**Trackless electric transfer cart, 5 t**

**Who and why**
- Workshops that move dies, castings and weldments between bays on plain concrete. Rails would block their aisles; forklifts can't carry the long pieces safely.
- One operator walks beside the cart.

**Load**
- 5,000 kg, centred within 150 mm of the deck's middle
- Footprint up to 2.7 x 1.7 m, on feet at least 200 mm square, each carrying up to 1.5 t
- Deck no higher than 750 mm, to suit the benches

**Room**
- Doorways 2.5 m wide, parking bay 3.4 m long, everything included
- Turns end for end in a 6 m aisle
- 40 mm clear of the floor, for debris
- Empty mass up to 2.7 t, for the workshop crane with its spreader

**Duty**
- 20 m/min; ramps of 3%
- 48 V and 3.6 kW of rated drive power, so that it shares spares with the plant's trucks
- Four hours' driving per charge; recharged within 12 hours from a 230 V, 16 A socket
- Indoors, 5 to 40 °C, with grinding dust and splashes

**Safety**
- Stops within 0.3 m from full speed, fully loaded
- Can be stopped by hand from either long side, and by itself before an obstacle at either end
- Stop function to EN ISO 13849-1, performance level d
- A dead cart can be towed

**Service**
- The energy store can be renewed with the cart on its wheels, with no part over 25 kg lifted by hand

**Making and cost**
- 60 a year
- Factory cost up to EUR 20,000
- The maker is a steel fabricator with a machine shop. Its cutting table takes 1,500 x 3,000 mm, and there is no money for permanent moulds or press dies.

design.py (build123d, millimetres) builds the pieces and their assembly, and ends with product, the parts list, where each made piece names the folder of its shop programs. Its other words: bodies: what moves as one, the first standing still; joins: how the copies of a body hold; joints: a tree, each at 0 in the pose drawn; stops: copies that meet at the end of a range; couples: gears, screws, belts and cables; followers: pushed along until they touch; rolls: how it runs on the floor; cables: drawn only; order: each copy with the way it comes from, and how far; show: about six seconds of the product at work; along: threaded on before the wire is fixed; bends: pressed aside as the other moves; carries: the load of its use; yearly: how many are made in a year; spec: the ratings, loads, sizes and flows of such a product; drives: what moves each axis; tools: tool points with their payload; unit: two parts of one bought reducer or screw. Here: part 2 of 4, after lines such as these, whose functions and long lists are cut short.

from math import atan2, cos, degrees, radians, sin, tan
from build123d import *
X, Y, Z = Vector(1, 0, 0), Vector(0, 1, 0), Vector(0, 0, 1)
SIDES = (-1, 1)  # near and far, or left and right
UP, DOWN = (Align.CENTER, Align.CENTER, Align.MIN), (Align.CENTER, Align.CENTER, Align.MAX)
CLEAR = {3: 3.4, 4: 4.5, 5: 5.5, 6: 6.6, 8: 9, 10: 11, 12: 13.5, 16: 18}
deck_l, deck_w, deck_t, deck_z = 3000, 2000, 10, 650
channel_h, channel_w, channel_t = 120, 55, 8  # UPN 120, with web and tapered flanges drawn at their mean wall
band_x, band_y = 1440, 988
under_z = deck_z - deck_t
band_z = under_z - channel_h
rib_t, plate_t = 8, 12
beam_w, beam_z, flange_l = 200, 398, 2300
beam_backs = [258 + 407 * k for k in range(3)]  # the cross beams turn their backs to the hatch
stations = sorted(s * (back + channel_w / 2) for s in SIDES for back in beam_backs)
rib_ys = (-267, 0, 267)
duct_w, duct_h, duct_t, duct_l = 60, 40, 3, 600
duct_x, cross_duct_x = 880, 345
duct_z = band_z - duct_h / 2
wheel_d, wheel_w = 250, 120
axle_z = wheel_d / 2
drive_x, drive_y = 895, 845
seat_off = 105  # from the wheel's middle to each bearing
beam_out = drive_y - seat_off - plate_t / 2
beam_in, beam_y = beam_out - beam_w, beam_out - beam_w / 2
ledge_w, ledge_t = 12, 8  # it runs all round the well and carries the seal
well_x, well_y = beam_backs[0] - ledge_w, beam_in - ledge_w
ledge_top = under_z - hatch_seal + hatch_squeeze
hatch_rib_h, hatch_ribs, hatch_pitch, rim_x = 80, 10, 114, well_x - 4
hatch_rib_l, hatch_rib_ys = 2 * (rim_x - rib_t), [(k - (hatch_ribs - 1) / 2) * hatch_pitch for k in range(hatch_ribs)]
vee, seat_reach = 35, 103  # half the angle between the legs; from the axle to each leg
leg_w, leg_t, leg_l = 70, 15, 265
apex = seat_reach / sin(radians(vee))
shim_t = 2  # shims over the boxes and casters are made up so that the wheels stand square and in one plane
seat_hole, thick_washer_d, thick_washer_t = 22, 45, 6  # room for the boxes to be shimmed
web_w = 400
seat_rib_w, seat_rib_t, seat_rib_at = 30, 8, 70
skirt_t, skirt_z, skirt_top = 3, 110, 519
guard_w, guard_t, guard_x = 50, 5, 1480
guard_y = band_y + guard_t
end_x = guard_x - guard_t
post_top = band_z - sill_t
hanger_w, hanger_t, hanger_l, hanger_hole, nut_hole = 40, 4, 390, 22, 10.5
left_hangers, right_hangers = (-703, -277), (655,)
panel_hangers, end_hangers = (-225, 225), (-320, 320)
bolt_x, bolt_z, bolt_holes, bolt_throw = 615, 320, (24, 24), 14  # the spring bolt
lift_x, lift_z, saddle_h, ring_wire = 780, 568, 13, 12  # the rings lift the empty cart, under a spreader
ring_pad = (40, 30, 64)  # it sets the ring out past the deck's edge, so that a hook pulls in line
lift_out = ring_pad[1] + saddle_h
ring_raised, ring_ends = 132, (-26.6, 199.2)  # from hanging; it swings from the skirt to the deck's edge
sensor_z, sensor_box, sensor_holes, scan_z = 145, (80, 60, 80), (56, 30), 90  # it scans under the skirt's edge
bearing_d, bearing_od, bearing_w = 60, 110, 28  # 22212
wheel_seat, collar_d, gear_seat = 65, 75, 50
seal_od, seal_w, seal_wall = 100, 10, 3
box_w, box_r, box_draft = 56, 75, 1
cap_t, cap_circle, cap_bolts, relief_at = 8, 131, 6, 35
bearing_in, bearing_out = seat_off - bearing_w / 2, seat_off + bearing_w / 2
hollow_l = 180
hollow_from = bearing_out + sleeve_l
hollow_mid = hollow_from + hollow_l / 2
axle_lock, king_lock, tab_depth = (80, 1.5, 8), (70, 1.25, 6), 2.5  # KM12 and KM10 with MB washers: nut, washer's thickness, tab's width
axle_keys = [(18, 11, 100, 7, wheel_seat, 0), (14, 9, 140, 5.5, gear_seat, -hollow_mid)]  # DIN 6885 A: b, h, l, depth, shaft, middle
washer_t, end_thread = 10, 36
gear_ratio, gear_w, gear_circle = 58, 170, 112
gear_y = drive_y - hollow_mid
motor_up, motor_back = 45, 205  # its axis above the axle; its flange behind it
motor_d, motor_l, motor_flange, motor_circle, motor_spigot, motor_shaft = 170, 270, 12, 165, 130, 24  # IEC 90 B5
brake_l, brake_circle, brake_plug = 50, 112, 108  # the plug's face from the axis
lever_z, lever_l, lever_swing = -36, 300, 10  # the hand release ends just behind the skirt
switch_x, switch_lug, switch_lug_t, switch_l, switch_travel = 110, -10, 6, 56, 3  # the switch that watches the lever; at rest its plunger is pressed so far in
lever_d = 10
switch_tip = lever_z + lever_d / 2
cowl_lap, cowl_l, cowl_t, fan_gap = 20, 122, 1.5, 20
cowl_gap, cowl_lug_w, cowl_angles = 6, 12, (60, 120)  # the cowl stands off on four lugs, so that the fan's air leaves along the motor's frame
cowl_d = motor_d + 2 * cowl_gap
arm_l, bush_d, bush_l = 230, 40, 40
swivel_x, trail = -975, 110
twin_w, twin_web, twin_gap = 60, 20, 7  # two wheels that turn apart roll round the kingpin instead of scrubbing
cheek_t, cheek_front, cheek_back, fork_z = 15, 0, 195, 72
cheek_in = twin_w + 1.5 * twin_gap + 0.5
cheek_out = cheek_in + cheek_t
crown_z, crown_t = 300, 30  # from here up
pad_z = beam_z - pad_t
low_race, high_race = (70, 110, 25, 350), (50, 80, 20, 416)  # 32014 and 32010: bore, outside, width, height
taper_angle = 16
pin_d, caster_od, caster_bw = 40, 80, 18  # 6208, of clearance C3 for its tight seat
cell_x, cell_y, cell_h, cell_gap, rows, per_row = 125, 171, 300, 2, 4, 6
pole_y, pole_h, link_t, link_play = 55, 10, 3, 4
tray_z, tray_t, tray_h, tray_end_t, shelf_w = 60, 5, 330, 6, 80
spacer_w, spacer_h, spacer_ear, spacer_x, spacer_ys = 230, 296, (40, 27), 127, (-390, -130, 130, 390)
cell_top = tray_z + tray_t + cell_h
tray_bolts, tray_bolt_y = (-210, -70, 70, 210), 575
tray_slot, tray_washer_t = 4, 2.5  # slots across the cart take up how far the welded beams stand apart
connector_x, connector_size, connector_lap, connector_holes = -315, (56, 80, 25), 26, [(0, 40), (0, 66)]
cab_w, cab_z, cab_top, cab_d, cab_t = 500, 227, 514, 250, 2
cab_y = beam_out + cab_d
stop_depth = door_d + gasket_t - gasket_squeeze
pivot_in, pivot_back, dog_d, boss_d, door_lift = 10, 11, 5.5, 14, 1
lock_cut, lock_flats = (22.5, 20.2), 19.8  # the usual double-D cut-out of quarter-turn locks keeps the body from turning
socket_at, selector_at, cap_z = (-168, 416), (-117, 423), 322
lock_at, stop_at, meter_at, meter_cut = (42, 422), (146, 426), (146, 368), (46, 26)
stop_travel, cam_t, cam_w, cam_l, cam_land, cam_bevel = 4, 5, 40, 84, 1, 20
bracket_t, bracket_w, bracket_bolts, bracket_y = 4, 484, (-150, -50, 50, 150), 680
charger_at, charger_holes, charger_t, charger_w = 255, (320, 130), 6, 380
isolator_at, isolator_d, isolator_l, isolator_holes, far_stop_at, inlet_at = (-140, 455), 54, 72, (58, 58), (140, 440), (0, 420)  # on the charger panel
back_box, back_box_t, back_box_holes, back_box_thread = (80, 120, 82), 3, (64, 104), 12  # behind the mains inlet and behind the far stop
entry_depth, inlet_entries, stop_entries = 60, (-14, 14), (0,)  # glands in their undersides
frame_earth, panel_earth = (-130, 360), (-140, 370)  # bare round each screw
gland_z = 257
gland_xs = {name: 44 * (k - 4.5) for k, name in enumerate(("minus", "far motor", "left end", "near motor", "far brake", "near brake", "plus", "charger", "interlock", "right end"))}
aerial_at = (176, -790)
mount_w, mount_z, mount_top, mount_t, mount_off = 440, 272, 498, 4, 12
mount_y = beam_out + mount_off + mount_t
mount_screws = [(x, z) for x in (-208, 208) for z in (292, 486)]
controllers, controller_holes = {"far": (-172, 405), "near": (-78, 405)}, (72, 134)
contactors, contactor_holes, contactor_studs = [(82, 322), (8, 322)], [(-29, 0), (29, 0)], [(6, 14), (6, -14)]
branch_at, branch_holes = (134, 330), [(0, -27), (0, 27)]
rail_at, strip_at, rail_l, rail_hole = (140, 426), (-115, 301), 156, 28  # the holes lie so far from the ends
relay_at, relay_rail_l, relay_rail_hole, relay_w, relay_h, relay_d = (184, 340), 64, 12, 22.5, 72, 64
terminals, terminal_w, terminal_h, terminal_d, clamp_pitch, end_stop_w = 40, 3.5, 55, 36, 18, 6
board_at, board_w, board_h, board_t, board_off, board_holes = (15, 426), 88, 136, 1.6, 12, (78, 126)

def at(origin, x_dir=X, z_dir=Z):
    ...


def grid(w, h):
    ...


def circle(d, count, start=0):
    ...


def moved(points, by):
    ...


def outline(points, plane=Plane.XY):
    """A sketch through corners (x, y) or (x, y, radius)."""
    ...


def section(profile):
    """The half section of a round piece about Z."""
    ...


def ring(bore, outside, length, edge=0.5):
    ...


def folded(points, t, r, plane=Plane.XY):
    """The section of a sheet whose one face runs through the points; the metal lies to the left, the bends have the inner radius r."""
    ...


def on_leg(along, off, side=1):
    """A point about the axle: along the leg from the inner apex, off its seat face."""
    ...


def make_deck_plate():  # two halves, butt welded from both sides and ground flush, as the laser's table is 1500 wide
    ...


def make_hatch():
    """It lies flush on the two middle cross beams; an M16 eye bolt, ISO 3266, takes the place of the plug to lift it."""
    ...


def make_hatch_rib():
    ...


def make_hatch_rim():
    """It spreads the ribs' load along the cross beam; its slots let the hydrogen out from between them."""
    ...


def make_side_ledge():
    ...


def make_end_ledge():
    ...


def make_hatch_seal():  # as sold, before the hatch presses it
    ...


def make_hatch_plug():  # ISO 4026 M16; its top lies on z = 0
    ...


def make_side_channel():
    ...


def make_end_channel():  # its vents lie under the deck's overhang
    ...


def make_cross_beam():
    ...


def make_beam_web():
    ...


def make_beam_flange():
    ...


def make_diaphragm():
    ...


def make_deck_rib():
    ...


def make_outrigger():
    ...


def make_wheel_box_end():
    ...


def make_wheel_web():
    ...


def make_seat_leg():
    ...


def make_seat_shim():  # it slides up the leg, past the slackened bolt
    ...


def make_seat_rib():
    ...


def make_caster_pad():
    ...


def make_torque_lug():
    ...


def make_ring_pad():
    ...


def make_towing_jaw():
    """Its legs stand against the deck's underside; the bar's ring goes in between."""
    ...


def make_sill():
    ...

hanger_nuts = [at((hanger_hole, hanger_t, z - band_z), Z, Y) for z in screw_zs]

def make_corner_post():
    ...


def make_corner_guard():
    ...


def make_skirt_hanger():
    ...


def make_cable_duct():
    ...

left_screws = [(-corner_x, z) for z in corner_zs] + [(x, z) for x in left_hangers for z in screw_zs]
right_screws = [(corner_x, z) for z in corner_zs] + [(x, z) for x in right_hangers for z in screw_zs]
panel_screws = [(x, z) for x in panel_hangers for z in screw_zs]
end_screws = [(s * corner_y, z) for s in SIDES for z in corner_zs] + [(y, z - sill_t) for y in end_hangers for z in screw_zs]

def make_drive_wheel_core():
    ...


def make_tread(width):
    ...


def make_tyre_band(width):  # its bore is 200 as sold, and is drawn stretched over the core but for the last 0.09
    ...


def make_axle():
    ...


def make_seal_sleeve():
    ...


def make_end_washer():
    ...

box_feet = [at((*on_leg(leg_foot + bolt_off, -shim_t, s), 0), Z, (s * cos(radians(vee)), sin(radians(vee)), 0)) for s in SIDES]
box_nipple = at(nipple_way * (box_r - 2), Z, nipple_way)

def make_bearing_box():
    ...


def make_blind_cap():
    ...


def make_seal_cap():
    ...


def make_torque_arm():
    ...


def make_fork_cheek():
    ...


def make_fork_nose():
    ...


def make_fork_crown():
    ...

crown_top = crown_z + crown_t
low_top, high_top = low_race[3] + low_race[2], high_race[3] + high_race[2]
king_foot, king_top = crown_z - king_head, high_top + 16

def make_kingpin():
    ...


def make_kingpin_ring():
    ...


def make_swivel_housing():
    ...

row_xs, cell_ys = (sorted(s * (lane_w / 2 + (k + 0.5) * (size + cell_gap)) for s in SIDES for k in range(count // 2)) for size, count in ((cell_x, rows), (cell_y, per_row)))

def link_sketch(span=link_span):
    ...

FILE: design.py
def make_cam_blank():
    half = [(14, -14, 8), (cam_w / 2, 40), (cam_w / 2, cam_l, 4)]
    with BuildPart() as blank:
        extrude(outline(half + [(-p[0], *p[1:]) for p in half[::-1]]), cam_t, dir=Z)
        Box(8.4, 8.4, cam_t, align=UP, mode=Mode.SUBTRACT)
    return blank.part


def make_lock_cam():
    """The bevel on its leading edge draws the door onto the gasket."""
    with BuildPart() as cam:
        add(make_cam_blank())
        split(bisect_by=Plane((-cam_w / 2, 0, cam_land), z_dir=(-sin(radians(cam_bevel)), 0, cos(radians(cam_bevel)))), keep=Keep.BOTTOM)
    return cam.part


def bracket(drop, w, t, taps=()):
    """It hangs under a long beam, with its outer face in the plane of the beam's side."""
    with BuildPart() as plate:
        extrude(folded([(beam_out, beam_z - drop), (beam_out, beam_z), (bracket_y - 20, beam_z)], t, t, Plane.YZ), w / 2, both=True)
        with Locations(*[(x, bracket_y, beam_z) for x in bracket_bolts]):
            Hole(CLEAR[8] / 2, t)
        for x, z in taps:
            with Locations(at((x, beam_out, z), X, Y)):
                Hole(3, t)
    return plate.part


charger_taps = moved(grid(*charger_holes), (0, charger_at)) + [frame_earth]


def make_cabinet_bracket():
    return bracket(90, bracket_w, bracket_t)


def make_charger_bracket():
    return bracket(240, charger_w, charger_t, charger_taps)


gear_screws = ([p for place in controllers.values() for p in moved(grid(*controller_holes), place)] + [p for place in contactors for p in moved(contactor_holes, place)]
               + moved(branch_holes, branch_at))
rail_holes, relay_rail_holes = ([(s * (length / 2 - hole), 0) for s in SIDES] for length, hole in ((rail_l, rail_hole), (relay_rail_l, relay_rail_hole)))
rail_screws = moved(rail_holes, rail_at) + moved(rail_holes, strip_at) + moved(relay_rail_holes, relay_at)
board_screws = moved(grid(*board_holes), board_at)


def make_mounting_plate():
    with BuildPart() as plate:
        with BuildSketch():
            with Locations((0, (mount_z + mount_top) / 2)):
                RectangleRounded(mount_w, mount_top - mount_z, 4)
        extrude(amount=-mount_t)
        for places, d in ((mount_screws, CLEAR[6]), (gear_screws + rail_screws, 4), (board_screws, 4.2)):
            with Locations(*places):
                Hole(d / 2)
    return plate.part


def make_relay_board():
    with BuildPart() as board:
        with BuildSketch():
            Rectangle(board_w, board_h)
        extrude(amount=board_t)
        with Locations(*grid(*board_holes)):
            Hole(1.6)
    return board.part


# ---- Standard parts

FLATS = {6: (10, 4), 8: (13, 5.3), 12: (18, 7.5), 16: (24, 10)}  # across flats, head height
HEADS = {"ISO4762": {4: (7, 4), 5: (8.5, 5), 6: (10, 6), 10: (16, 10)}, "ISO7380": {4: (7.6, 2.2), 6: (10.5, 3.3), 8: (14, 4.4)}, "ISO7045": {3: (5.6, 2.4), 4: (8, 3.1)}}
SCREWS = {"Seat bolt": ("ISO4017", 16, 45), "Cap bolt": ("ISO4017", 8, 20), "Axle bolt": ("ISO4017", 16, 40), "Motor screw": ("ISO4762", 10, 25),
          "Brake screw": ("ISO4762", 6, 60), "Cowl screw": ("ISO4762", 5, 8), "Arm bolt": ("ISO4017", 12, 30), "Bush bolt": ("ISO4017", 16, 80),
          "Keeper bolt": ("ISO4017", 8, 20), "Lid screw": ("ISO4017", 6, 12), "Caster bolt": ("ISO4017", 16, 45), "Box screw": ("ISO7380", 4, 12),
          "Connector screw": ("ISO4762", 5, 30), "Tray bolt": ("ISO4017", 12, 25), "Bracket bolt": ("ISO4017", 8, 16), "Charger screw": ("ISO4762", 6, 10),
          "Plate screw": ("ISO7380", 6, 12), "Gear screw": ("ISO4762", 4, 10), "Rail screw": ("ISO7045", 4, 6), "Board screw": ("ISO7045", 3, 6),
          "Bond screw": ("ISO7380", 6, 8), "Earth screw": ("ISO7380", 6, 12), "Sensor screw": ("ISO7380", 6, 10), "Isolator screw": ("ISO7380", 4, 16),
          "Cam screw": ("ISO7380", 6, 10), "Skirt screw": ("ISO7380", 8, 16), "Latch screw": ("ISO7380", 4, 12)}


def hexagon(flats, z=0):
    with BuildSketch(Plane.XY.offset(z)) as sketch:
        RegularPolygon(flats / 2, 6, major_radius=False)
    return sketch.sketch


def make_screw(standard, d, length):
    with BuildPart() as screw:
        revolve(section([(0, 0), (d, 0), (d, -length, min(0.6, 0.12 * d)), (0, -length)]), Axis.Z)
        if standard == "ISO4017":
            extrude(hexagon(FLATS[d][0]), FLATS[d][1])
        else:
            head, high = HEADS[standard][d]
            if standard == "ISO4762":
                Cylinder(head / 2, high, align=UP)
            else:
                revolve(outline([(0, 0), (head / 2, 0), (head / 2, high, 0.82 * high), (0, high)], Plane.XZ), Axis.Z)
            extrude(hexagon(0.6 * d, high), -0.5 * high, mode=Mode.SUBTRACT)
    return screw.part


pole_bolt_l, pole_washer, pole_spring = 20, (20, 2), (18, 2.3)


def make_pole_bolt():
    """Its flat washer bridges the link's slot; its conical washer, drawn as pressed at 12 N m, keeps the clamp force. The flat washer lies on z = 0."""
    (flat, flat_t), (cone, cone_h) = pole_washer, pole_spring
    head, dish = flat_t + cone_h, cone_h - flat_t
    with BuildPart() as bolt:
        revolve(section([(0, head - pole_bolt_l), (8, head - pole_bolt_l, 0.6), (8, 0), (flat, 0), (flat, flat_t), (cone, flat_t), (cone, head - dish), (FLATS[8][0], head), (0, head)]), Axis.Z)
        extrude(hexagon(FLATS[8][0], head), FLATS[8][1])
    return bolt.part


def make_pivot_screw():  # ISO 4028 M8 x 16; its dog stands on z = 0
    with BuildPart() as screw:
        revolve(section([(0, 4.2), (dog_d, 4.2, 0.4), (dog_d, 0), (8, 0, 0.6), (8, -11.8, 0.6), (0, -11.8)]), Axis.Z)
        extrude(hexagon(4, -11.8), 5, mode=Mode.SUBTRACT)
    return screw.part


def make_nut(d, flats, high, collar=0):
    with BuildPart() as nut:
        extrude(hexagon(flats), high)
        if collar:
            Cylinder(0.46 * flats, high + collar, align=UP)
        Hole(d / 2)
    return nut.part


def make_weld_nut():  # DIN 929 M8
    with BuildPart() as nut:
        extrude(hexagon(14), 6.5)
        Cylinder(nut_hole / 2 - 0.05, 0.9, align=DOWN)
        Hole(4)
    return nut.part


def make_tab_washer(d, outside, t, tab):  # DIN 5406; one tooth is bent into the nut's slot once that is set, but goes on as bent here
    with BuildPart() as washer:
        with BuildSketch():
            Circle(outside / 2 - 4)
            with PolarLocations(outside / 2 - 2, 16, 360 / 17, 360 * 16 / 17):
                Rectangle(8, 6)
            with Locations((outside / 2 - 3.4, 0)):
                Rectangle(1 + 2 * t, 6)
            Circle(d / 2 + 0.1, mode=Mode.SUBTRACT)
            with Locations((d / 2, 0)):
                Rectangle(2 * tab_depth, tab)
        extrude(amount=t)
        with Locations((outside / 2 - 2.9 + t / 2, 0)):
            Box(t, 6, 7, align=UP)
    return washer.part


def make_thick_washer():  # DIN 6340 M16; it bridges the wide holes of the seats and the slot of the torque lug
    with BuildPart() as washer:
        revolve(section(ring(17, thick_washer_d, thick_washer_t)), Axis.Z)
    return washer.part


def make_tray_washer():  # ISO 7089 M12
    with BuildPart() as washer:
        Cylinder(12, tray_washer_t, align=UP)
        Hole(6.5)
    return washer.part


def make_locknut(d, outside):  # DIN 981
    with BuildPart() as nut:
        revolve(section([(d, 0, 0.5), (outside - 8, 0), (outside, 2.5), (outside, 11, 0.5), (d, 11, 0.5)]), Axis.Z)
        with PolarLocations(outside / 2, 4):
            Box(6, 7, 11, align=UP, mode=Mode.SUBTRACT)
    return nut.part


def make_standoff(d, outside, length):
    with BuildPart() as standoff:
        Cylinder(outside / 2, length, align=UP)
        Hole(d / 2)
    return standoff.part


def make_inner_ring(bore, outside, w):
    """With its rolling elements."""
    lip, track = bore + 0.27 * (outside - bore), outside - 0.27 * (outside - bore)
    with BuildPart() as inner:
        revolve(section([(bore, 0, 1), (lip, 0), (lip, 2), (track, 2), (track, w - 2), (lip, w - 2), (lip, w), (bore, w, 1)]), Axis.Z)
    return inner.part


def make_outer_ring(bore, outside, w):
    track = outside - 0.27 * (outside - bore) + 0.06
    with BuildPart() as outer:
        revolve(section([(track, 0), (outside, 0, 1), (outside, w, 1), (track, w)]), Axis.Z)
    return outer.part


def taper_track(bore, outside, w):
    """The cup's raceway at its wide and its narrow end."""
    wide = outside - 0.15 * (outside - bore)
    return wide, wide - 2 * w * tan(radians(taper_angle))


def make_cone(bore, outside, w):
    """With its rollers; its back lies on z = 0."""
    wide, narrow = taper_track(bore, outside, w)
    rib, lean = bore + 0.45 * (outside - bore), (wide - narrow) / w
    with BuildPart() as cone:
        revolve(section([(bore, 0, 1), (rib, 0), (rib, 3), (wide - 3 * lean, 3), (narrow + 2 * lean, w - 2), (bore + 6, w - 2), (bore + 6, w), (bore, w, 1)]), Axis.Z)
    return cone.part


def make_cup(bore, outside, w):
    wide, narrow = taper_track(bore, outside, w)
    front = 0.24 * w
    with BuildPart() as cup:
        revolve(section([(wide - 0.24 * (wide - narrow) + 0.02, front), (outside, front, 0.5), (outside, w, 1), (narrow + 0.02, w)]), Axis.Z)
    return cup.part


def make_lip_seal(bore, outside, w):  # DIN 3760 A
    with BuildPart() as seal:
        revolve(section([(bore + 3, 0), (outside + 0.05, 0, 0.5), (outside + 0.05, w), (outside - 4, w), (outside - 4, 2), (bore + 6, 2), (bore + 6, w - 1), (bore, w - 1), (bore, w - 3)]), Axis.Z)
    return seal.part


def make_key(b, h, length):
    with BuildPart() as key:
        with BuildSketch():
            SlotOverall(length, b)
        extrude(amount=h)
    return key.part


def make_nipple():  # DIN 71412 A, M10 x 1
    with BuildPart() as nipple:
        revolve(section([(0, -5.5), (10, -5.5, 0.5), (10, 0), (5, 3), (4.6, 6), (6.5, 8), (5, 10.5), (0, 10.5)]), Axis.Z)
        extrude(hexagon(11), 3)
    return nipple.part


def make_angle_nipple():  # DIN 71412 C, M10 x 1
    with BuildPart() as nipple:
        revolve(section([(0, -5.5), (10, -5.5, 0.5), (10, 0), (0, 0)]), Axis.Z)
        Box(11, 11, 14, align=UP)
        with Locations((9.5, 0, 9)):
            Cylinder(3.25, 9, rotation=(0, 90, 0))
    return nipple.part


def make_bush():  # rubber between two steel sleeves
    with BuildPart() as bush:
        revolve(section([(16.2, 0), (26, 0), (26, 4), (bush_d + 0.08, 4, 1), (bush_d + 0.08, bush_l - 4, 1), (26, bush_l - 4), (26, bush_l), (16.2, bush_l)]), Axis.Z)
    return bush.part


# ---- Gearmotor

gear_taps = [((x, s * gear_w / 2, z), Y * s) for s in SIDES for x, z in circle(gear_circle, 4, 45)]
motor_screws, brake_screws, brake_taps = circle(motor_circle, 4, 45), circle(brake_circle, 3), circle(brake_circle, 6)
cowl_screws = [at((x, y, cowl_lap / 2 - motor_l), Z, (x, y, 0)) for angle in cowl_angles for x, y in circle(cowl_d, 2, angle)]
lever_eyes = [at((0, 0, lever_z), X, Y * s) for s in SIDES]
motor_face = Plane((-motor_back, 0, motor_up), Y, X)


def make_gearbox_case():
    with BuildPart() as case:
        extrude(outline([(75, -75, 70), (75, 135, 50), (-110, 135, 30), (-178, 115, 10), (-178, -30, 10), (-90, -75, 30)], Plane.XZ), gear_w / 2, both=True)
        fillet(case.edges().group_by(Axis.Y)[0] + case.edges().group_by(Axis.Y)[-1], 6)
        with Locations(motor_face):
            Cylinder(100, 16, align=UP)
            Cylinder(68, 30, align=UP)
            Cylinder(motor_spigot / 2, 4, align=UP, mode=Mode.SUBTRACT)
            Cylinder(22.55, 45, align=UP, mode=Mode.SUBTRACT)
            with Locations(*motor_screws):
                Cylinder(5, 16, align=UP, mode=Mode.SUBTRACT)
        extrude(outline([(65, -65, 60), (65, 125, 40), (-108, 125, 20), (-168, 107), (-168, -24), (-88, -65, 20)], Plane.XZ), 55, both=True, mode=Mode.SUBTRACT)
        Cylinder(35.05, gear_w, rotation=(90, 0, 0), mode=Mode.SUBTRACT)
        with Locations(*[at(p, X, way) for p, way in gear_taps]):
            Hole(6, 22)
        with Locations((-60, 0, 135)):  # breather
            Cylinder(9, 14, align=UP)
    return case.part


def make_gearbox_output():
    half = [(70, hollow_l / 2, 1), (70, 54.9), (84, 54.9), (84, 22), (124, 22)]
    with BuildPart() as shaft:
        revolve(section([(gear_seat, hollow_l / 2, 1), *half, *[(p[0], -p[1], *p[2:]) for p in half[::-1]], (gear_seat, -hollow_l / 2, 1)]), Axis.Z)
        Box(gear_seat / 2 + 3.8, axle_keys[1][0], hollow_l, align=(Align.MIN, Align.CENTER, Align.CENTER), mode=Mode.SUBTRACT)
    return shaft.part


def make_gearbox_input():
    with BuildPart() as shaft:
        revolve(section([(motor_shaft, 5, 1), (45, 5), (45, 37.1), (56, 37.1), (56, 60), (30, 60), (30, 149.5), (0, 149.5), (0, 50), (motor_shaft, 50)]), Axis.Z)
        Box(motor_shaft / 2 + 3.3, 8, 50, align=(Align.MIN, Align.CENTER, Align.MIN), mode=Mode.SUBTRACT)
    return shaft.part


def make_motor_stator():
    with BuildPart() as stator:
        revolve(section([(30.1, 3.5), (motor_spigot - 0.02, 3.5, 0.5), (motor_spigot - 0.02, 0), (200, 0), (200, -motor_flange), (motor_d, -motor_flange), (motor_d, -motor_l, 1),
                         (30.1, -motor_l), (30.1, 25 - motor_l), (101, 25 - motor_l), (101, -25), (30.1, -25)]), Axis.Z)
        with Locations((0, 0, -motor_flange)), Locations(*motor_screws):  # flutes give the key room
            Cylinder(8.6, motor_l, align=DOWN, mode=Mode.SUBTRACT)
            Cylinder(CLEAR[10] / 2, motor_flange, align=UP, mode=Mode.SUBTRACT)
        with Locations((0, 107, -140)):  # terminal box
            Box(84, 56, 100)
        with Locations((0, 112, -190)):
            Cylinder(14, 18, align=DOWN)
        with Locations((0, 0, -motor_l)), Locations(*brake_taps):
            Cylinder(3, 14, align=UP, mode=Mode.SUBTRACT)
        with BuildSketch(Plane.XY.offset(cowl_lap - motor_l)):  # the cowl's lugs
            for angle in cowl_angles:
                Rectangle(2 * cowl_d, cowl_lug_w, rotation=angle)
            Circle(cowl_d / 2, mode=Mode.INTERSECT)
            Circle(motor_d / 2 - 2, mode=Mode.SUBTRACT)
        extrude(amount=2 - cowl_lap)
        with Locations(*cowl_screws):
            Hole(2.5, 10)
    return stator.part


def make_motor_rotor():
    tail = -motor_l - brake_l - fan_gap
    with BuildPart() as rotor:
        revolve(section([(0, 50), (motor_shaft + 0.02, 50, 1), (motor_shaft + 0.02, 0), (30, 0), (30, -25.1), (40, -25.1), (40, -40), (100, -40), (100, -195), (66, -195), (66, -235), (40, -235),
                         (40, 25.1 - motor_l), (30, 25.1 - motor_l), (30, -motor_l - 2), (20, -motor_l - 2), (20, tail), (16, tail), (16, tail - 20, 0.5), (0, tail - 20)]), Axis.Z)
        with Locations((8, 0, tail - 10)):  # the fan's flat
            Box(3, 16, 20, mode=Mode.SUBTRACT)
        with Locations((motor_shaft / 2, 0, 27)):
            Box(6, 8, 38)
        with Locations((10, 0, -motor_l - 14)):
            Box(5, 6, 20)
    return rotor.part


def make_brake_magnet():
    with BuildPart() as magnet:
        revolve(section([(36, 0), (130, 0), (130, -6), (126, -6), (126, -22), (130, -22), (130, -brake_l, 2), (36, -brake_l), (36, -14.3), (97, -14.3), (97, -5.9), (36, -5.9)]), Axis.Z)
        with Locations(*brake_screws):
            Hole(CLEAR[6] / 2)
        with Locations(at((-brake_plug, 0, lever_z), Z, X)):  # the coil's M12 socket, outside the cowl
            Cylinder(6, 12, align=UP)
            Cylinder(5, brake_plug - 60, align=UP)
        with Locations(*lever_eyes), Locations((0, 0, 64)):
            Cylinder(4, 9, align=UP)
        with Locations(lever_eyes[1] * Pos(0, 0, 64)):  # the lever's stop
            Cylinder(7.5, 9, arc_size=30, align=None)
        with BuildSketch(Plane.XY.offset(switch_lug)):  # the switch's lug, outside the cowl
            with Locations((switch_x, 0)):
                Rectangle(switch_x - 60, 10, align=(Align.MAX, Align.CENTER))
                Circle(12)
                Circle(6, mode=Mode.SUBTRACT)
        extrude(amount=-switch_lug_t)
    return magnet.part


def make_brake_lever():
    """Pushed toward the fan, it lifts the brake and latches, so that a dead cart can be towed. Away from its rest it holds the stop chain open."""
    with BuildPart() as lever:
        with BuildSketch(Plane((0, -70.5, lever_z), Y, X)):
            Rectangle(5, 12)
        revolve(axis=Axis.Z, revolution_arc=180)
        with Locations(at((lever_l, 0, lever_z), Z, X)):
            Cylinder(lever_d / 2, lever_l - 70, align=DOWN)
            Cylinder(9, 70, align=DOWN)
        with Locations(*lever_eyes), Locations((0, 0, 66)):
            Cylinder(10, 7, align=UP)
            Cylinder(4.05, 8, align=UP, mode=Mode.SUBTRACT)
        with Locations(lever_eyes[1] * Pos(0, 0, 66)):
            Cylinder(7.7, 8, arc_size=30 + lever_swing, rotation=(0, 0, -lever_swing), align=None, mode=Mode.SUBTRACT)
    return lever.part


plunger_d, plunger_out, plunger_l, plunger_collar, plunger_over = 6, 7, 19, (8, 2), 1  # pressed by the lever, it stands so far out of the barrel


def make_release_switch():
    """A threaded barrel; the tip of its plunger, as the lever presses it, lies on z = 0."""
    bore, room, floor = plunger_d + 0.1, plunger_collar[0] + 0.1, plunger_l + plunger_over
    roof = plunger_l - plunger_collar[1] - switch_travel
    with BuildPart() as barrel:
        revolve(section([(bore, plunger_out), (12, plunger_out, 0.5), (12, switch_l - 8), (9, switch_l - 8), (9, switch_l, 1), (0, switch_l), (0, floor), (room, floor), (room, roof), (bore, roof)]), Axis.Z)
    return barrel.part


def make_release_plunger():
    collar, neck = plunger_collar[0], plunger_l - plunger_collar[1]
    with BuildPart() as plunger:
        revolve(section([(0, 0), (plunger_d, 0, 0.5), (plunger_d, neck), (collar, neck), (collar, plunger_l), (0, plunger_l)]), Axis.Z)
    return plunger.part


def make_brake_disc():
    with BuildPart() as disc:
        revolve(section([(20, -2), (35.8, -2), (35.8, -6), (96, -6), (96, -14), (35.8, -14), (35.8, -26), (20, -26)]), Axis.Z)
        Box(12.8, 6, 60, align=(Align.MIN, Align.CENTER, Align.CENTER), mode=Mode.SUBTRACT)
    return disc.part


def make_fan():
    with BuildPart() as fan:
        revolve(section([(15.96, 0), (148, 0), (148, -2), (28, -2), (28, -20), (15.96, -20)]), Axis.Z)
        with Locations((8, 0, 0)):
            Box(2.96, 12, 20, align=DOWN)
        with PolarLocations(48, 7):
            Box(50, 2, 20, align=DOWN)
    return fan.part


def make_cowl():
    inside, outside = cowl_d + 0.04, cowl_d + 2 * cowl_t
    with BuildPart() as cowl:
        revolve(section([(inside, 0), (outside, 0), (outside, -cowl_l, 6), (0, -cowl_l), (0, cowl_t - cowl_l), (inside, cowl_t - cowl_l, 5)]), Axis.Z)
        with Locations((0, 0, -cowl_l)), GridLocations(0, 14, 1, 7):  # air inlet
            Box(104, 7, 3 * cowl_t, mode=Mode.SUBTRACT)
        with Locations(*[Pos(0, 0, motor_l - cowl_lap) * p * Pos(0, 0, cowl_t) for p in cowl_screws]):
            Hole(CLEAR[5] / 2, 4)
        Box(2 * outside, 11, 80, align=DOWN, mode=Mode.SUBTRACT)  # open slots for the brake's socket, lug and lever
    return cowl.part


# ---- Fittings on the outside


def make_ring_saddle():
    with BuildPart() as saddle:
        extrude(outline([(-25, -saddle_h), (25, -saddle_h), (13, 13, 12), (-13, 13, 12)], Plane.YZ), 18, both=True)
        Cylinder(ring_wire / 2 + 0.15, 40, rotation=(0, 90, 0), mode=Mode.SUBTRACT)
    return saddle.part


def make_lifting_ring():
    half, straight = 29, 47
    with BuildPart() as eye:
        with BuildLine() as path:
            FilletPolyline((-half, -straight), (-half, 0), (half, 0), (half, -straight), radius=10)
            ThreePointArc((half, -straight), (0, -straight - half), (-half, -straight))
        with BuildSketch(Plane.YZ):
            Circle(ring_wire / 2)
        sweep(path=path.wire())
    return eye.part


def make_latch_body():
    with BuildPart() as body:
        with BuildSketch():
            RectangleRounded(70, 34, 4)
        extrude(amount=3)
        with Locations((0, 0, 8)):
            Cylinder(7, 62, rotation=(0, 90, 0))
            Cylinder(4.6, 62, rotation=(0, 90, 0), mode=Mode.SUBTRACT)
            with Locations((-bolt_throw / 2, 0)):
                Box(bolt_throw + 5, 5.2, 10, align=UP, mode=Mode.SUBTRACT)
        with Locations(*grid(*bolt_holes)):
            Hole(CLEAR[4] / 2)
    return body.part


def make_latch_bolt():
    with BuildPart() as bolt:
        with Locations((21, 0, 8)):
            Cylinder(4.5, 80, rotation=(0, 90, 0))
        with Locations((0, 0, 8)):
            Cylinder(2.5, 12, align=UP)
        with Locations((0, 0, 18)):
            Cylinder(4.5, 6, align=UP)
    return bolt.part


def panel_part(front, d=22, depth=34):
    """The section of a fitting whose thread passes through a panel at z = 0; its terminals are at the back."""
    return section([*front, (d, 0), (d, -16), (d - 4, -16), (d - 4, -depth), (0, -depth)])


def make_warning_lamp():
    with BuildPart() as lamp:
        revolve(panel_part([(0, 20), (40, 20), (66, 12), (70, 6), (70, 0)]), Axis.Z)
    return lamp.part


def make_obstacle_sensor():
    """A laser scanner whose head hangs below its case; its field covers the cart's whole width, from the skirt on."""
    w, h, d = sensor_box
    with BuildPart() as sensor:
        Box(w, h, d, align=DOWN)
        with Locations(at((0, -h / 2, -d / 2), X, -Y)):
            Cone(32, 27, sensor_z - h / 2 - scan_z + 15, align=UP)
        with Locations((0, 0, -d)):  # M12 socket
            Cylinder(6, 12, align=DOWN)
        with Locations(*grid(*sensor_holes)):
            Hole(3, 10)
    return sensor.part


def make_mains_inlet():
    with BuildPart() as inlet:
        revolve(panel_part([(0, 2), (20, 2), (20, 14), (28, 14, 1), (28, 4), (38, 4, 1), (38, 0)], 25), Axis.Z)
    return inlet.part


def entry(x):
    """A gland's place in the underside of a back box."""
    return at((x, -back_box[1] / 2, -entry_depth), X, -Y)


def make_back_box(hole, entries):
    """Its floor lies on the back of the panel, at z = 0, under the fitting's nut."""
    w, h, d = back_box
    with BuildPart() as box:
        with BuildSketch():
            RectangleRounded(w, h, 6)
        extrude(amount=-d)
        with BuildSketch(Plane.XY.offset(-back_box_t)):
            RectangleRounded(w - 2 * back_box_t, h - 2 * back_box_t, back_box_t)
            with Locations(*grid(w, h)):  # corner posts
                RectangleRounded(26, 26, 5, mode=Mode.SUBTRACT)
        extrude(amount=-d, mode=Mode.SUBTRACT)
        Hole(hole / 2)
        with Locations(*[entry(x) for x in entries]):
            Hole(8.25, back_box_t)
        with Locations(Location(), at((0, 0, -d), X, -Z)), Locations(*grid(*back_box_holes)):  # brass inserts
            Hole(2, back_box_thread)
    return box.part


def make_box_lid():  # its foamed-in gasket isn't drawn
    with BuildPart() as lid:
        with BuildSketch():
            RectangleRounded(*back_box[:2], 6)
        extrude(amount=back_box_t)
        with Locations(*grid(*back_box_holes)):
            Hole(CLEAR[4] / 2)
    return lid.part


def make_pendant_socket():
    with BuildPart() as socket:
        revolve(panel_part([(0, 4), (16, 4), (16, 14), (24, 14, 1), (24, 3), (30, 3, 0.5), (30, 0)]), Axis.Z)
        with Locations((0, 0, 4)), PolarLocations(5.5, 12):
            Cylinder(0.5, 7, align=UP)
    return socket.part


def make_dust_cap():
    with BuildPart() as cap:
        revolve(section([(0, 24), (5, 24), (7, 14), (27, 4), (27, -12), (25, -24), (23, -24), (23, 0), (0, 0)]), Axis.Z)
    return cap.part


def make_selector():
    with BuildPart() as selector:
        revolve(panel_part([(0, 10), (30, 10, 2), (30, 0)]), Axis.Z)
        with Locations((0, 0, 10)):
            Box(6, 26, 11, align=UP)
    return selector.part


def make_stop_body():
    with BuildPart() as body:
        revolve(panel_part([(0, 2 - stop_travel), (16.2, 2 - stop_travel), (16.2, 4), (12.2, 4), (12.2, 14), (30, 14, 2), (30, 0)], depth=44), Axis.Z)
    return body.part


def make_stop_head():
    with BuildPart() as head:
        revolve(outline([(0, 2), (8, 2), (8, 4), (6, 4), (6, 20), (20, 20), (30, 24), (30, 38, 11), (0, 38)], Plane.XZ), Axis.Z)
    return head.part


def make_battery_meter():
    w, h = meter_cut
    with BuildPart() as meter:
        with BuildSketch():
            RectangleRounded(w + 8, h + 8, 3)
        extrude(amount=5)
        Box(w - 0.2, h - 0.2, 34, align=DOWN)
        with Locations((0, 0, 5)):  # display
            Box(w - 8, h - 10, 1, mode=Mode.SUBTRACT)
        for s in SIDES:  # spring arms with barbs
            x = w / 2 - 0.1
            extrude(outline([(s * x, 0), (s * (x - 2.6), 0), (s * (x - 2.6), -26), (s * x, -26)], Plane.XZ), 5, both=True, mode=Mode.SUBTRACT)
            extrude(outline([(s * (x + 0.7), -cab_t), (s * (x - 1.2), -cab_t), (s * (x - 1.2), -26), (s * x, -26), (s * x, -6)], Plane.XZ), 4, both=True)
    return meter.part


cam_depth = stop_depth + cab_t  # the cam bears on the back of the door stop


def make_lock_body():
    with BuildPart() as body:
        with BuildSketch():
            with Locations((0, -44)):
                SlotOverall(116, 28, rotation=90)
        extrude(amount=8)
        with BuildSketch():
            Circle(11)
            Rectangle(lock_flats, 28, mode=Mode.INTERSECT)
        extrude(amount=-16)
        Hole(6.05)
        with Locations((0, -84, 8)):  # keyhole
            Hole(5, 3)
        with Locations((0, 0, 2)):  # the quarter turn
            Cylinder(10, 4, arc_size=120, rotation=(0, 0, -90), align=None, mode=Mode.SUBTRACT)
    return body.part


def make_lock_handle():
    with BuildPart() as handle:
        with BuildSketch(Plane.XY.offset(8.1)):
            with Locations((0, -29)):
                SlotOverall(78, 20, rotation=90)
        extrude(amount=8)
        with Locations((0, 0, -cam_depth)):
            Cylinder(6, cam_depth + 8.1, align=UP)
            Box(8, 8, cam_t - 0.2, align=DOWN)
        with Locations((0, 0, 2.1)):
            Cylinder(9.8, 3.8, arc_size=30, align=None)
        with Locations(at((0, 0, 0.2 - cam_depth - cam_t), X, -Z)):
            Hole(3, 11)
    return handle.part


# ---- Electrics


def make_cell():
    with BuildPart() as cell:
        Box(cell_x, cell_y, cell_h, align=UP)
        chamfer(cell.edges().group_by(Axis.Z)[0], 6)
        with Locations((0, 0, cell_h / 2)):  # ribs keep the gap to its neighbours
            with GridLocations(0, 110, 1, 2):
                Box(cell_x + cell_gap, 6, cell_h - 20)
            with GridLocations(70, 0, 2, 1):
                Box(6, cell_y + cell_gap, cell_h - 20)
        with Locations((0, 0, cell_h)):
            Cylinder(14, 4, align=UP)  # valve
            with GridLocations(0, 2 * pole_y, 1, 2):
                Cylinder(11, pole_h, align=UP)
        with BuildSketch(Plane.XY.offset(cell_h)):  # its handle, folded down round a pole
            with Locations((0, 38)):
                RectangleRounded(84, 88, 12)
            with Locations((0, 28)):
                RectangleRounded(72, 88, 6, mode=Mode.SUBTRACT)
        extrude(amount=5)
        with Locations((0, 0, cell_h + pole_h)), GridLocations(0, 2 * pole_y, 1, 2):
            Hole(4, 16)
    return cell.part


def make_cable_lug():
    with BuildPart() as lug:
        with BuildSketch():
            with Locations((5, 0)):
                SlotOverall(30, 20)
            Circle(4.25, mode=Mode.SUBTRACT)
        extrude(amount=link_t)
        with Locations((25, 0, 6.5)):
            Cylinder(6.5, 22, rotation=(0, 90, 0))
    return lug.part


def make_gland(d, bore, flats):
    with BuildPart() as gland:
        revolve(section([(0, -8), (d, -8, 0.5), (d, 7), (flats + 2, 7), (flats + 2, 25, 3), (0, 25)]), Axis.Z)
        extrude(hexagon(flats), 3.5)
        Hole(bore / 2)
    return gland.part


def make_duct_bush():
    w, h = duct_w - 2 * duct_t + 0.8, duct_h - 2 * duct_t + 0.8  # the rubber is squeezed by a fifth
    with BuildPart() as bush:
        with BuildSketch():
            RectangleRounded(w, h, duct_t)
        extrude(amount=-12)
        with BuildSketch():
            RectangleRounded(duct_w - 1, duct_h - 1, 2 * duct_t)
        extrude(amount=4)
        with BuildSketch():
            RectangleRounded(w - 4, h - 4, duct_t)
        extrude(amount=12, both=True, mode=Mode.SUBTRACT)
        fillet(bush.edges().group_by(Axis.Z)[-1], 1.5)
    return bush.part


def make_aerial():
    with BuildPart() as aerial:
        revolve(panel_part([(0, 70), (9, 70, 2), (12, 14), (24, 6), (24, 0)], 16, 22), Axis.Z)
    return aerial.part


def make_controller():
    with BuildPart() as controller:
        Box(92, 148, 5, align=UP)
        Box(90, 116, 48, align=UP)
        fillet(controller.edges().group_by(Axis.Z)[-1], 4)
        with Locations((0, 0, 48)):
            with Locations((-30, -40), (30, -40)):  # B- and B+
                Cylinder(7, 10, align=UP)
            with Locations((0, -40), (0, 40)):  # motor plug and signal plug
                Box(32, 20, 10, align=UP)
        with Locations(*grid(*controller_holes)):
            Hole(CLEAR[4] / 2)
    return controller.part


def make_contactor():
    with BuildPart() as contactor:
        Box(70, 30, 5, align=UP)
        Box(46, 52, 70, align=UP)
        with Locations((0, 0, 70)), Locations(*contactor_studs):
            Cylinder(7, 10, align=UP)
        with Locations((-15, 0, 70)):  # plug for coil and mirror contact
            Box(8, 16, 6, align=UP)
        with Locations(*contactor_holes):
            Hole(CLEAR[4] / 2)
    return contactor.part


isolator_entries = grid(24, 24)


def make_isolator():
    """Its flange lies outside the panel, its four shrouded terminals behind."""
    with BuildPart() as isolator:
        with BuildSketch():
            RectangleRounded(72, 72, 6)
        extrude(amount=5)
        Cylinder(isolator_d / 2, isolator_l - 12, align=DOWN)
        with Locations(*isolator_entries):
            Cylinder(8, isolator_l, align=DOWN)
        with Locations((0, 0, 5)):
            Hole(6.05, 20)
        with Locations((0, 0, -2)):  # the quarter turn
            Cylinder(10, 4, arc_size=120, align=None, mode=Mode.SUBTRACT)
        with Locations(*grid(*isolator_holes)):
            Hole(CLEAR[4] / 2)
    return isolator.part


def make_isolator_knob():
    with BuildPart() as knob:
        with Locations((0, 0, 5.1)):
            Cylinder(20, 6, align=UP)
            Box(12, 56, 22, align=UP)
            Cylinder(6, 20, align=DOWN)
        with Locations((0, 0, -1.9)):
            Cylinder(9.8, 3.8, arc_size=30, align=None)
    return knob.part


def make_fuse():
    """It takes the place of the link next to the plus pole."""
    with BuildPart() as fuse:
        extrude(link_sketch(), link_t)
        with Locations((0, 0, link_t / 2)):
            Box(34, 28, 12)
    return fuse.part


def make_connector(holes=()):
    """Each half is the other's mate, turned over."""
    w, length, h = connector_size
    with BuildPart() as half:
        Box(w, length, h, align=(Align.CENTER, Align.MIN, Align.MIN))
        with Locations((0, 0, h / 2)):
            Box(w, connector_lap, h, align=(Align.CENTER, Align.MIN, Align.MIN), mode=Mode.SUBTRACT)
        for point in holes:
            with Locations(point):
                Hole(CLEAR[5] / 2)
    return half.part


def make_fuse_block():
    with BuildPart() as block:
        Box(24, 64, 5, align=UP)
        Box(24, 42, 24, align=UP)
        with Locations((0, 0, 24)), GridLocations(12, 0, 2, 1):  # the two fuses
            Box(8, 16, 8, align=UP)
        with Locations(*branch_holes):
            Hole(CLEAR[4] / 2)
    return block.part


def make_earth_lug():
    with BuildPart() as lug:
        with BuildSketch():
            with Locations((3, 0)):
                SlotOverall(18, 12)
            Circle(3.2, mode=Mode.SUBTRACT)
        extrude(amount=1)
        with Locations((15, 0, 2.8)):
            Cylinder(2.8, 10, rotation=(0, 90, 0))
    return lug.part


def make_rail(length, holes):  # EN 60715 top hat, 35 x 7.5
    half = [(13.5, 0), (13.5, 6.5), (17.5, 6.5), (17.5, 7.5), (12.5, 7.5), (12.5, 1)]
    with BuildPart() as rail:
        extrude(outline(half + [(-y, z) for y, z in half[::-1]], Plane.YZ), length / 2, both=True)
        with Locations(*holes):
            Hole(CLEAR[4] / 2)
    return rail.part


def rail_section(side):
    """The section of what clips over the lips of the rail, from the corners of one side."""
    half, foot = [(14.5, 4), *side], [(14.5, 6.5), (17.5, 6.5), (17.5, 7.5)]
    return outline(half + [(-y, z) for y, z in half[::-1] + foot] + foot[::-1], Plane.YZ)


def make_rail_module(w, depth, h=90):
    """A housing with terminals above and below."""
    with BuildPart() as module:
        extrude(rail_section([(h / 2, 4), (h / 2, depth - 14), (h / 2 - 21, depth - 14), (h / 2 - 21, depth)]), w / 2, both=True)
    return module.part


def make_terminal_strip():
    """Terminals of three clamps each, wired from the front, between two end stops."""
    half = terminals * terminal_w / 2
    with BuildPart() as strip:
        extrude(rail_section([(terminal_h / 2, 4), (terminal_h / 2, terminal_d)]), half, both=True)
        extrude(rail_section([(22, 4), (22, terminal_d - 6)]), half + end_stop_w, both=True)
        with BuildSketch(Plane.XY.offset(terminal_d)):
            with GridLocations(terminal_w, clamp_pitch, terminals, 3):
                Rectangle(2.4, 4)
            with GridLocations(terminal_w, 0, terminals - 1, 1):
                Rectangle(0.3, terminal_h)
        extrude(amount=-4, mode=Mode.SUBTRACT)
    return strip.part


def make_charger():
    with BuildPart() as charger:
        Box(340, 150, 3, align=UP)
        Box(290, 150, 70, align=UP)
        with Locations((0, 0, 70)), GridLocations(20, 0, 14, 1):
            Box(3, 150, 18, align=UP)
        with Locations((0, 0, 40)):
            Cylinder(10, 320, rotation=(0, 90, 0))
        with Locations(*grid(*charger_holes)):
            Hole(CLEAR[6] / 2)
    return charger.part

# ---- Places

CORNERS = [(-1, -1, 0), (1, -1, 90), (1, 1, 180), (-1, 1, 270)]
NAMES = ("near", "far")
wheelsets = [at((drive_x, s * drive_y, axle_z), -X * s, Y * s) for s in SIDES]  # z points outward
outer_boxes = [w * Pos(0, 0, seat_off) for w in wheelsets]
inner_boxes = [w * Pos(0, 0, -seat_off) * Rot(0, 180, 0) for w in wheelsets]
boxes = [b for pair in zip(outer_boxes, inner_boxes) for b in pair]
seats = [b * foot * Rot(0, 0, 90 - 90 * s) for b in boxes for s, foot in zip(SIDES, box_feet)]  # y points down the leg
seat_ys = [s * (drive_y + t * seat_off) for s in SIDES for t in (1, -1)]
leg_ways = {t: Vector(t * sin(radians(vee)), 0, -cos(radians(vee))) for t in SIDES}
gearboxes = [Pos(drive_x, s * gear_y, axle_z) for s in SIDES]
motors = [g * Location(motor_face) for g in gearboxes]
brakes = [m * Pos(0, 0, -motor_l) * Rot(0, 0, 90 - 90 * s) for m, s in zip(motors, SIDES)]  # x points outward
release_switches = [b * Pos(switch_x, 0, switch_tip) for b in brakes]
arm_y = gear_y - gear_w / 2 - plate_t / 2
arms = [at((drive_x, s * arm_y, axle_z), X * s, -Y * s) for s in SIDES]  # z points inward
eyes = [at((drive_x, s * beam_in, axle_z + arm_l), X, -Y * s) for s in SIDES]
casters = [Pos(swivel_x, s * beam_y, 0) for s in SIDES]
caster_pins = [c * at((trail, 0, axle_z), X, -Y) for c in casters]
caster_wheels = [p * Pos(0, 0, t * (twin_w + twin_gap) / 2) for p in caster_pins for t in SIDES]
keepers = [c * at((0, -cheek_out, 0), X, -Y) for c in casters]
hangers = ([Pos(x, s * band_y, band_z) * Rot(0, 0, 90 + 90 * s) for s in SIDES for x in left_hangers + right_hangers] + [Pos(x, band_y, band_z) * Rot(0, 0, 180) for x in panel_hangers]
           + [Pos(s * end_x, y, post_top) * Rot(0, 0, 90 * s) for s in SIDES for y in end_hangers])
hangers = [h * Pos(-hanger_hole, 0, 0) for h in hangers]
ducts = [at((-duct_x, 0, duct_z), Y, X), at((cross_duct_x, 0, duct_z), X, Y), at((duct_x, 0, duct_z), Y, X)]
duct_ends = [d * Rot(a, 0, 0) * Pos(0, 0, duct_l / 2) for d in ducts for a in (0, 180)]
lifts = [at((t * lift_x, s * (band_y + lift_out), lift_z), -X * s, Y * s) for s in SIDES for t in SIDES]
ring_angles = (0, ring_raised, 0, 0)
ends = [at((s * (end_x + skirt_t), 0, 0), Y * s, X * s) for s in SIDES]
skirt_y = band_y + skirt_t
skirt_screws = ([at((x, s * skirt_y, z), X, Y * s) for s in SIDES for x, z in left_screws + right_screws] + [at((x, skirt_y, z), X, Y) for x, z in panel_screws]
                + [e * Pos(y, z) for e in ends for y, z in end_screws])
latch = at((bolt_x, -skirt_y, bolt_z), X, -Y)
pole_z, last_pole = cell_top + pole_h, cell_ys[-1] + pole_y
lugs = [Pos(x, s * last_pole, pole_z) * Rot(0, 0, 90 - 90 * k if s < 0 and k else -90 * s) for x, k in zip(row_xs, (1, 0, 0, -1)) for s in SIDES]
link_at = lambda x, y: Pos(x, y, pole_z) * Rot(0, 0, 90)
*links, fuse = [link_at(x, (a + b) / 2) for x in row_xs for b, a in zip(cell_ys[::-1], cell_ys[-2::-1]) if a * b > 0]
spacers = [at((s * spacer_x, 0, tray_z + tray_t), X, -Y) for s in SIDES] + [at((0, y, tray_z + tray_t), Y, X) for y in spacer_ys]
battery_socket = Pos(connector_x, 0, tray_z + tray_h + tray_t)
battery_plug = battery_socket * Pos(0, connector_lap, connector_size[2]) * Rot(180, 0, 0)
cabinet, doors = Pos(0, -cab_y, 0), at((0, -cab_y, 0), X, -Y)
dust_cap = Pos(socket_at[0], -cab_y - 13.5, cap_z)
panel = at((0, -mount_y, 0), X, -Y)
board = panel * Pos(*board_at, board_off - mount_t)
charger = at((0, beam_out, charger_at), -X, Y)
inlet = at((inlet_at[0], skirt_y, inlet_at[1]), X, Y)
isolator = at((isolator_at[0], skirt_y, isolator_at[1]), X, Y)
stop_places = [doors * Pos(*stop_at), at((far_stop_at[0], skirt_y, far_stop_at[1]), X, Y)]
sensors = [e * Pos(0, sensor_z, -skirt_t) for e in ends]
earth_lugs = [at((frame_earth[0], beam_out, frame_earth[1]), X, Y), at((panel_earth[0], band_y, panel_earth[1]), X, -Y)]
aerial = at((*aerial_at, cab_z), X, -Z)
glands = {name: at((x, -beam_out, gland_z), X, Y) for name, x in gland_xs.items()}
behind = lambda place, t: place * Pos(0, 0, -t) * Rot(180, 0, 0)
tray_washers = [behind(Pos(x, s * tray_bolt_y, beam_z), tray_end_t) for s in SIDES for x in tray_bolts]
back_boxes = [at((x, band_y, z), -X, Y) for x, z in (inlet_at, far_stop_at)]
box_lids = [behind(b, back_box[2]) for b in back_boxes]
box_glands = [b * entry(x) for b, entries in zip(back_boxes, (inlet_entries, stop_entries)) for x in entries]
relay_xs = [relay_at[0] + s * (relay_w + 1) / 2 for s in SIDES]

if __name__ == "__main__":
    screw = {name: make_screw(*size) for name, size in SCREWS.items()}
    drive_race, wheel_race = (bearing_d, bearing_od, bearing_w), (pin_d, caster_od, caster_bw)
    nipple, panel_nut, big_nut, small_nut = make_nipple(), make_nut(22, 28, 5), make_nut(25, 30, 5), make_nut(16, 20, 5)
    copies = lambda piece, places: [place * piece for place in places]
    assembly = Compound(children=[
        *copies(make_deck_plate(), [Pos(0, 0, under_z) * Rot(0, 0, 90 - 90 * s) for s in SIDES]),  # Deck plate
        Pos(0, 0, under_z) * make_hatch(),  # Hatch-1
        *copies(make_hatch_rib(), [Pos(0, y, under_z) for y in hatch_rib_ys]),  # Hatch rib
        *copies(make_hatch_rim(), [at((s * (rim_x - rib_t / 2), 0, under_z), Y, X) for s in SIDES]),  # Hatch rim
        Pos(0, 0, deck_z) * make_hatch_plug(),  # Hatch plug-1
        *copies(make_side_ledge(), [at((s * (well_x + ledge_w / 2), 0, ledge_top), Y) for s in SIDES]),  # Side ledge
        *copies(make_end_ledge(), [Pos(0, s * (well_y + ledge_w / 2), ledge_top) for s in SIDES]),  # End ledge
        Pos(0, 0, ledge_top) * make_hatch_seal(),  # Hatch seal-1
        *copies(make_side_channel(), [at((0, s * band_y, band_z + channel_h / 2), Z * s, X) for s in SIDES]),  # Side channel
        *copies(make_end_channel(), [at((s * band_x, 0, band_z + channel_h / 2), -Z, Y * s) for s in SIDES]),  # End channel
        *copies(make_beam_web(), [at((0, s * y, 0), X, -Y) for s in SIDES for y in (beam_in + rib_t / 2, beam_out - rib_t / 2)]),  # Beam web
        *copies(make_beam_flange(), [at((0, s * beam_y, beam_z + plate_t / 2), X, Z * s) for s in SIDES]),  # Beam flange
        *copies(make_diaphragm(), [at((x, s * beam_y, (under_z + beam_z + plate_t) / 2), Y, X) for s in SIDES for x in stations]),  # Diaphragm
        *copies(make_cross_beam(), [at((s * x, 0, band_z + channel_h / 2), -Z, -Y * s) for s in SIDES for x in beam_backs]),  # Cross beam
        *copies(make_deck_rib(), [at((s * x, y, 0), -X * s, Y * s) for s in SIDES for x in beam_backs[1:] for y in rib_ys]),  # Deck rib
        *copies(make_outrigger(), [at((x, 0, 0), Y * s, X * s) for s in SIDES for x in stations[:4]]),  # Outrigger
        *copies(make_wheel_box_end(), [at((drive_x + t * (web_w + plate_t) / 2, 0, 0), Y * s, X * s) for s in SIDES for t in SIDES]),  # Wheel box end
        *copies(make_wheel_web(), [at((drive_x, y, axle_z), X, -Y) for y in seat_ys]),  # Wheel web
        *copies(make_seat_leg(), [at((drive_x, y, axle_z + apex), leg_ways[t], -Y * t) for y in seat_ys for t in SIDES]),  # Seat leg
        *copies(make_seat_rib(), [b * at((*on_leg(seat_rib_at, leg_t, t), (plate_t + seat_rib_w) / 2), (t * sin(radians(vee)), cos(radians(vee)), 0), Z * t) for b in outer_boxes for t in SIDES]),  # Seat rib
        *copies(make_caster_pad(), [c * Pos(0, 0, pad_z) for c in casters]),  # Caster pad
        *copies(make_torque_lug(), [at((drive_x, s * (beam_in + plate_t / 2), axle_z + arm_l), X, -Y) for s in SIDES]),  # Torque lug
        *copies(make_towing_jaw(), [Pos(0, 0, under_z) * Rot(0, 0, 90 - 90 * s) for s in SIDES]),  # Towing jaw
        *copies(make_sill(), [Pos(0, 0, post_top) * Rot(0, 0, 90 - 90 * s) for s in SIDES]),  # Sill
        *copies(make_corner_post(), [Pos(i * end_x, j * band_y, 0) * Rot(0, 0, a) for i, j, a in CORNERS]),  # Corner post
        *copies(make_corner_guard(), [Pos(i * guard_x, j * guard_y, skirt_z) * Rot(0, 0, a) for i, j, a in CORNERS]),  # Corner guard
        *copies(make_skirt_hanger(), hangers),  # Skirt hanger
        *copies(make_weld_nut(), [h * p for h in hangers for p in hanger_nuts]),  # Weld nut
        *copies(make_cable_duct(), ducts),  # Cable duct
        *copies(make_duct_bush(), duct_ends),  # Duct bush
        *copies(make_ring_pad(), [Pos(t * lift_x, s * (band_y + ring_pad[1] / 2), lift_z) for s in SIDES for t in SIDES]),  # Ring pad
        *copies(make_ring_saddle(), lifts),  # Ring saddle
        *copies(make_lifting_ring(), [p * Rot(-a, 0, 0) for p, a in zip(lifts, ring_angles)]),  # Lifting ring
        *copies(make_axle(), wheelsets),  # Axle
        *copies(make_key(*axle_keys[0][:3]), [w * at((wheel_seat / 2 - axle_keys[0][3], 0, 0), Z, X) for w in wheelsets]),  # Wheel key
        *copies(make_key(*axle_keys[1][:3]), [w * at((gear_seat / 2 - axle_keys[1][3], 0, -hollow_mid), Z, X) for w in wheelsets]),  # Gearbox key
        *copies(make_drive_wheel_core(), wheelsets),  # Drive wheel core
        *copies(make_tyre_band(wheel_w), wheelsets),  # Drive band
        *copies(make_tread(wheel_w), wheelsets),  # Drive tread
        *copies(make_seal_sleeve(), [w * Pos(0, 0, z) for w in wheelsets for z in (wheel_w / 2, -hollow_from)]),  # Seal sleeve
        *copies(make_bearing_box(), boxes),  # Bearing box
        *copies(make_inner_ring(*drive_race), [b * Pos(0, 0, -bearing_w / 2) for b in boxes]),  # Axle bearing inner
        *copies(make_outer_ring(*drive_race), [b * Pos(0, 0, -bearing_w / 2) for b in boxes]),  # Axle bearing outer
        *copies(make_lip_seal(collar_d, seal_od, seal_w), [b * Pos(0, 0, seal_wall - box_w / 2) for b in boxes]),  # Box seal
        *copies(make_lip_seal(collar_d, seal_od, seal_w), [b * Pos(0, 0, (box_w - seal_w) / 2) for b in inner_boxes]),  # Cap seal
        *copies(make_tab_washer(bearing_d, *axle_lock), [w * Pos(0, 0, bearing_out) for w in wheelsets]),  # Axle tab washer
        *copies(make_locknut(bearing_d, axle_lock[0]), [w * Pos(0, 0, bearing_out + axle_lock[1]) for w in wheelsets]),  # Axle locknut
        *copies(make_blind_cap(), [b * Pos(0, 0, box_w / 2) for b in outer_boxes]),  # Blind cap
        *copies(make_seal_cap(), [b * Pos(0, 0, box_w / 2) for b in inner_boxes]),  # Seal cap
        *copies(screw["Cap bolt"], [b * Pos(*p, box_w / 2 + cap_t) for b in boxes for p in circle(cap_circle, cap_bolts)]),  # Cap bolt
        *copies(nipple, [b * box_nipple for b in boxes]),  # Box nipple
        *copies(nipple, [b * Pos(0, -relief_at, box_w / 2 + cap_t) for b in outer_boxes]),  # Relief valve
        *copies(make_seat_shim(), seats),  # Seat shim
        *copies(make_thick_washer(), [p * Pos(0, 0, shim_t + leg_t) for p in seats]),  # Seat washer
        *copies(screw["Seat bolt"], [p * Pos(0, 0, shim_t + leg_t + thick_washer_t) for p in seats]),  # Seat bolt
        *copies(make_gearbox_case(), gearboxes),  # Gearbox case
        *copies(make_gearbox_output(), [w * Pos(0, 0, -hollow_mid) for w in wheelsets]),  # Gearbox output
        *copies(make_gearbox_input(), motors),  # Gearbox input
        *copies(make_motor_stator(), motors),  # Motor stator
        *copies(make_motor_rotor(), motors),  # Motor rotor
        *copies(screw["Motor screw"], [m * behind(Pos(*p), motor_flange) for m in motors for p in motor_screws]),  # Motor screw
        *copies(make_brake_magnet(), brakes),  # Brake magnet
        *copies(make_brake_lever(), brakes),  # Brake lever
        *copies(make_brake_disc(), [m * Pos(0, 0, -motor_l) for m in motors]),  # Brake disc
        *copies(screw["Brake screw"], [b * behind(Pos(*p), brake_l) for b in brakes for p in brake_screws]),  # Brake screw
        *copies(make_release_switch(), release_switches),  # Release switch
        *copies(make_release_plunger(), release_switches),  # Release plunger
        *copies(make_nut(12, 17, 4), [b * Pos(switch_x, 0, switch_lug) for b in brakes]),  # Switch nut
        *copies(make_fan(), [m * Pos(0, 0, -motor_l - brake_l - fan_gap) for m in motors]),  # Motor fan
        *copies(make_cowl(), [m * Pos(0, 0, cowl_lap - motor_l) for m in motors]),  # Fan cowl
        *copies(screw["Cowl screw"], [m * p * Pos(0, 0, cowl_t) for m in motors for p in cowl_screws]),  # Cowl screw
        *copies(make_end_washer(), [behind(w, hollow_from + hollow_l) for w in wheelsets]),  # End washer
        *copies(screw["Axle bolt"], [behind(w, hollow_from + hollow_l + washer_t) for w in wheelsets]),  # Axle bolt
        *copies(make_torque_arm(), arms),  # Torque arm
        *copies(screw["Arm bolt"], [a * Pos(*p, plate_t / 2) for a in arms for p in circle(gear_circle, 4, 45)]),  # Arm bolt
        *copies(make_bush(), eyes),  # Torque bush
        *copies(screw["Bush bolt"], [e * Pos(0, 0, bush_l) for e in eyes]),  # Bush bolt
        *copies(make_thick_washer(), [behind(e, plate_t) for e in eyes]),  # Bush washer
        *copies(make_nut(16, 24, 14.8, 4.8), [behind(e, plate_t + thick_washer_t) for e in eyes]),  # Bush nut
        *copies(make_fork_crown(), [c * Pos(0, 0, crown_z) for c in casters]),  # Fork crown
        *copies(make_fork_cheek(), [c * at((0, t * (cheek_in + cheek_t / 2), 0), X, -Y) for c in casters for t in SIDES]),  # Fork cheek
        *copies(make_fork_nose(), [c * Pos(0, 0, fork_z) for c in casters]),  # Fork nose
        *copies(make_kingpin(), casters),  # Kingpin
        *copies(make_angle_nipple(), [c * at((0, 0, king_foot), X, -Z) for c in casters]),  # Kingpin nipple
        *copies(make_kingpin_ring(), [c * Pos(0, 0, crown_top) for c in casters]),  # Kingpin ring
        *copies(make_swivel_housing(), casters),  # Swivel housing
        *copies(make_cone(*low_race[:3]), [c * Pos(0, 0, low_race[3]) for c in casters]),  # Thrust cone
        *copies(make_cup(*low_race[:3]), [c * Pos(0, 0, low_race[3]) for c in casters]),  # Thrust cup
        *copies(make_cone(*high_race[:3]), [c * at((0, 0, high_top), X, -Z) for c in casters]),  # Upper cone
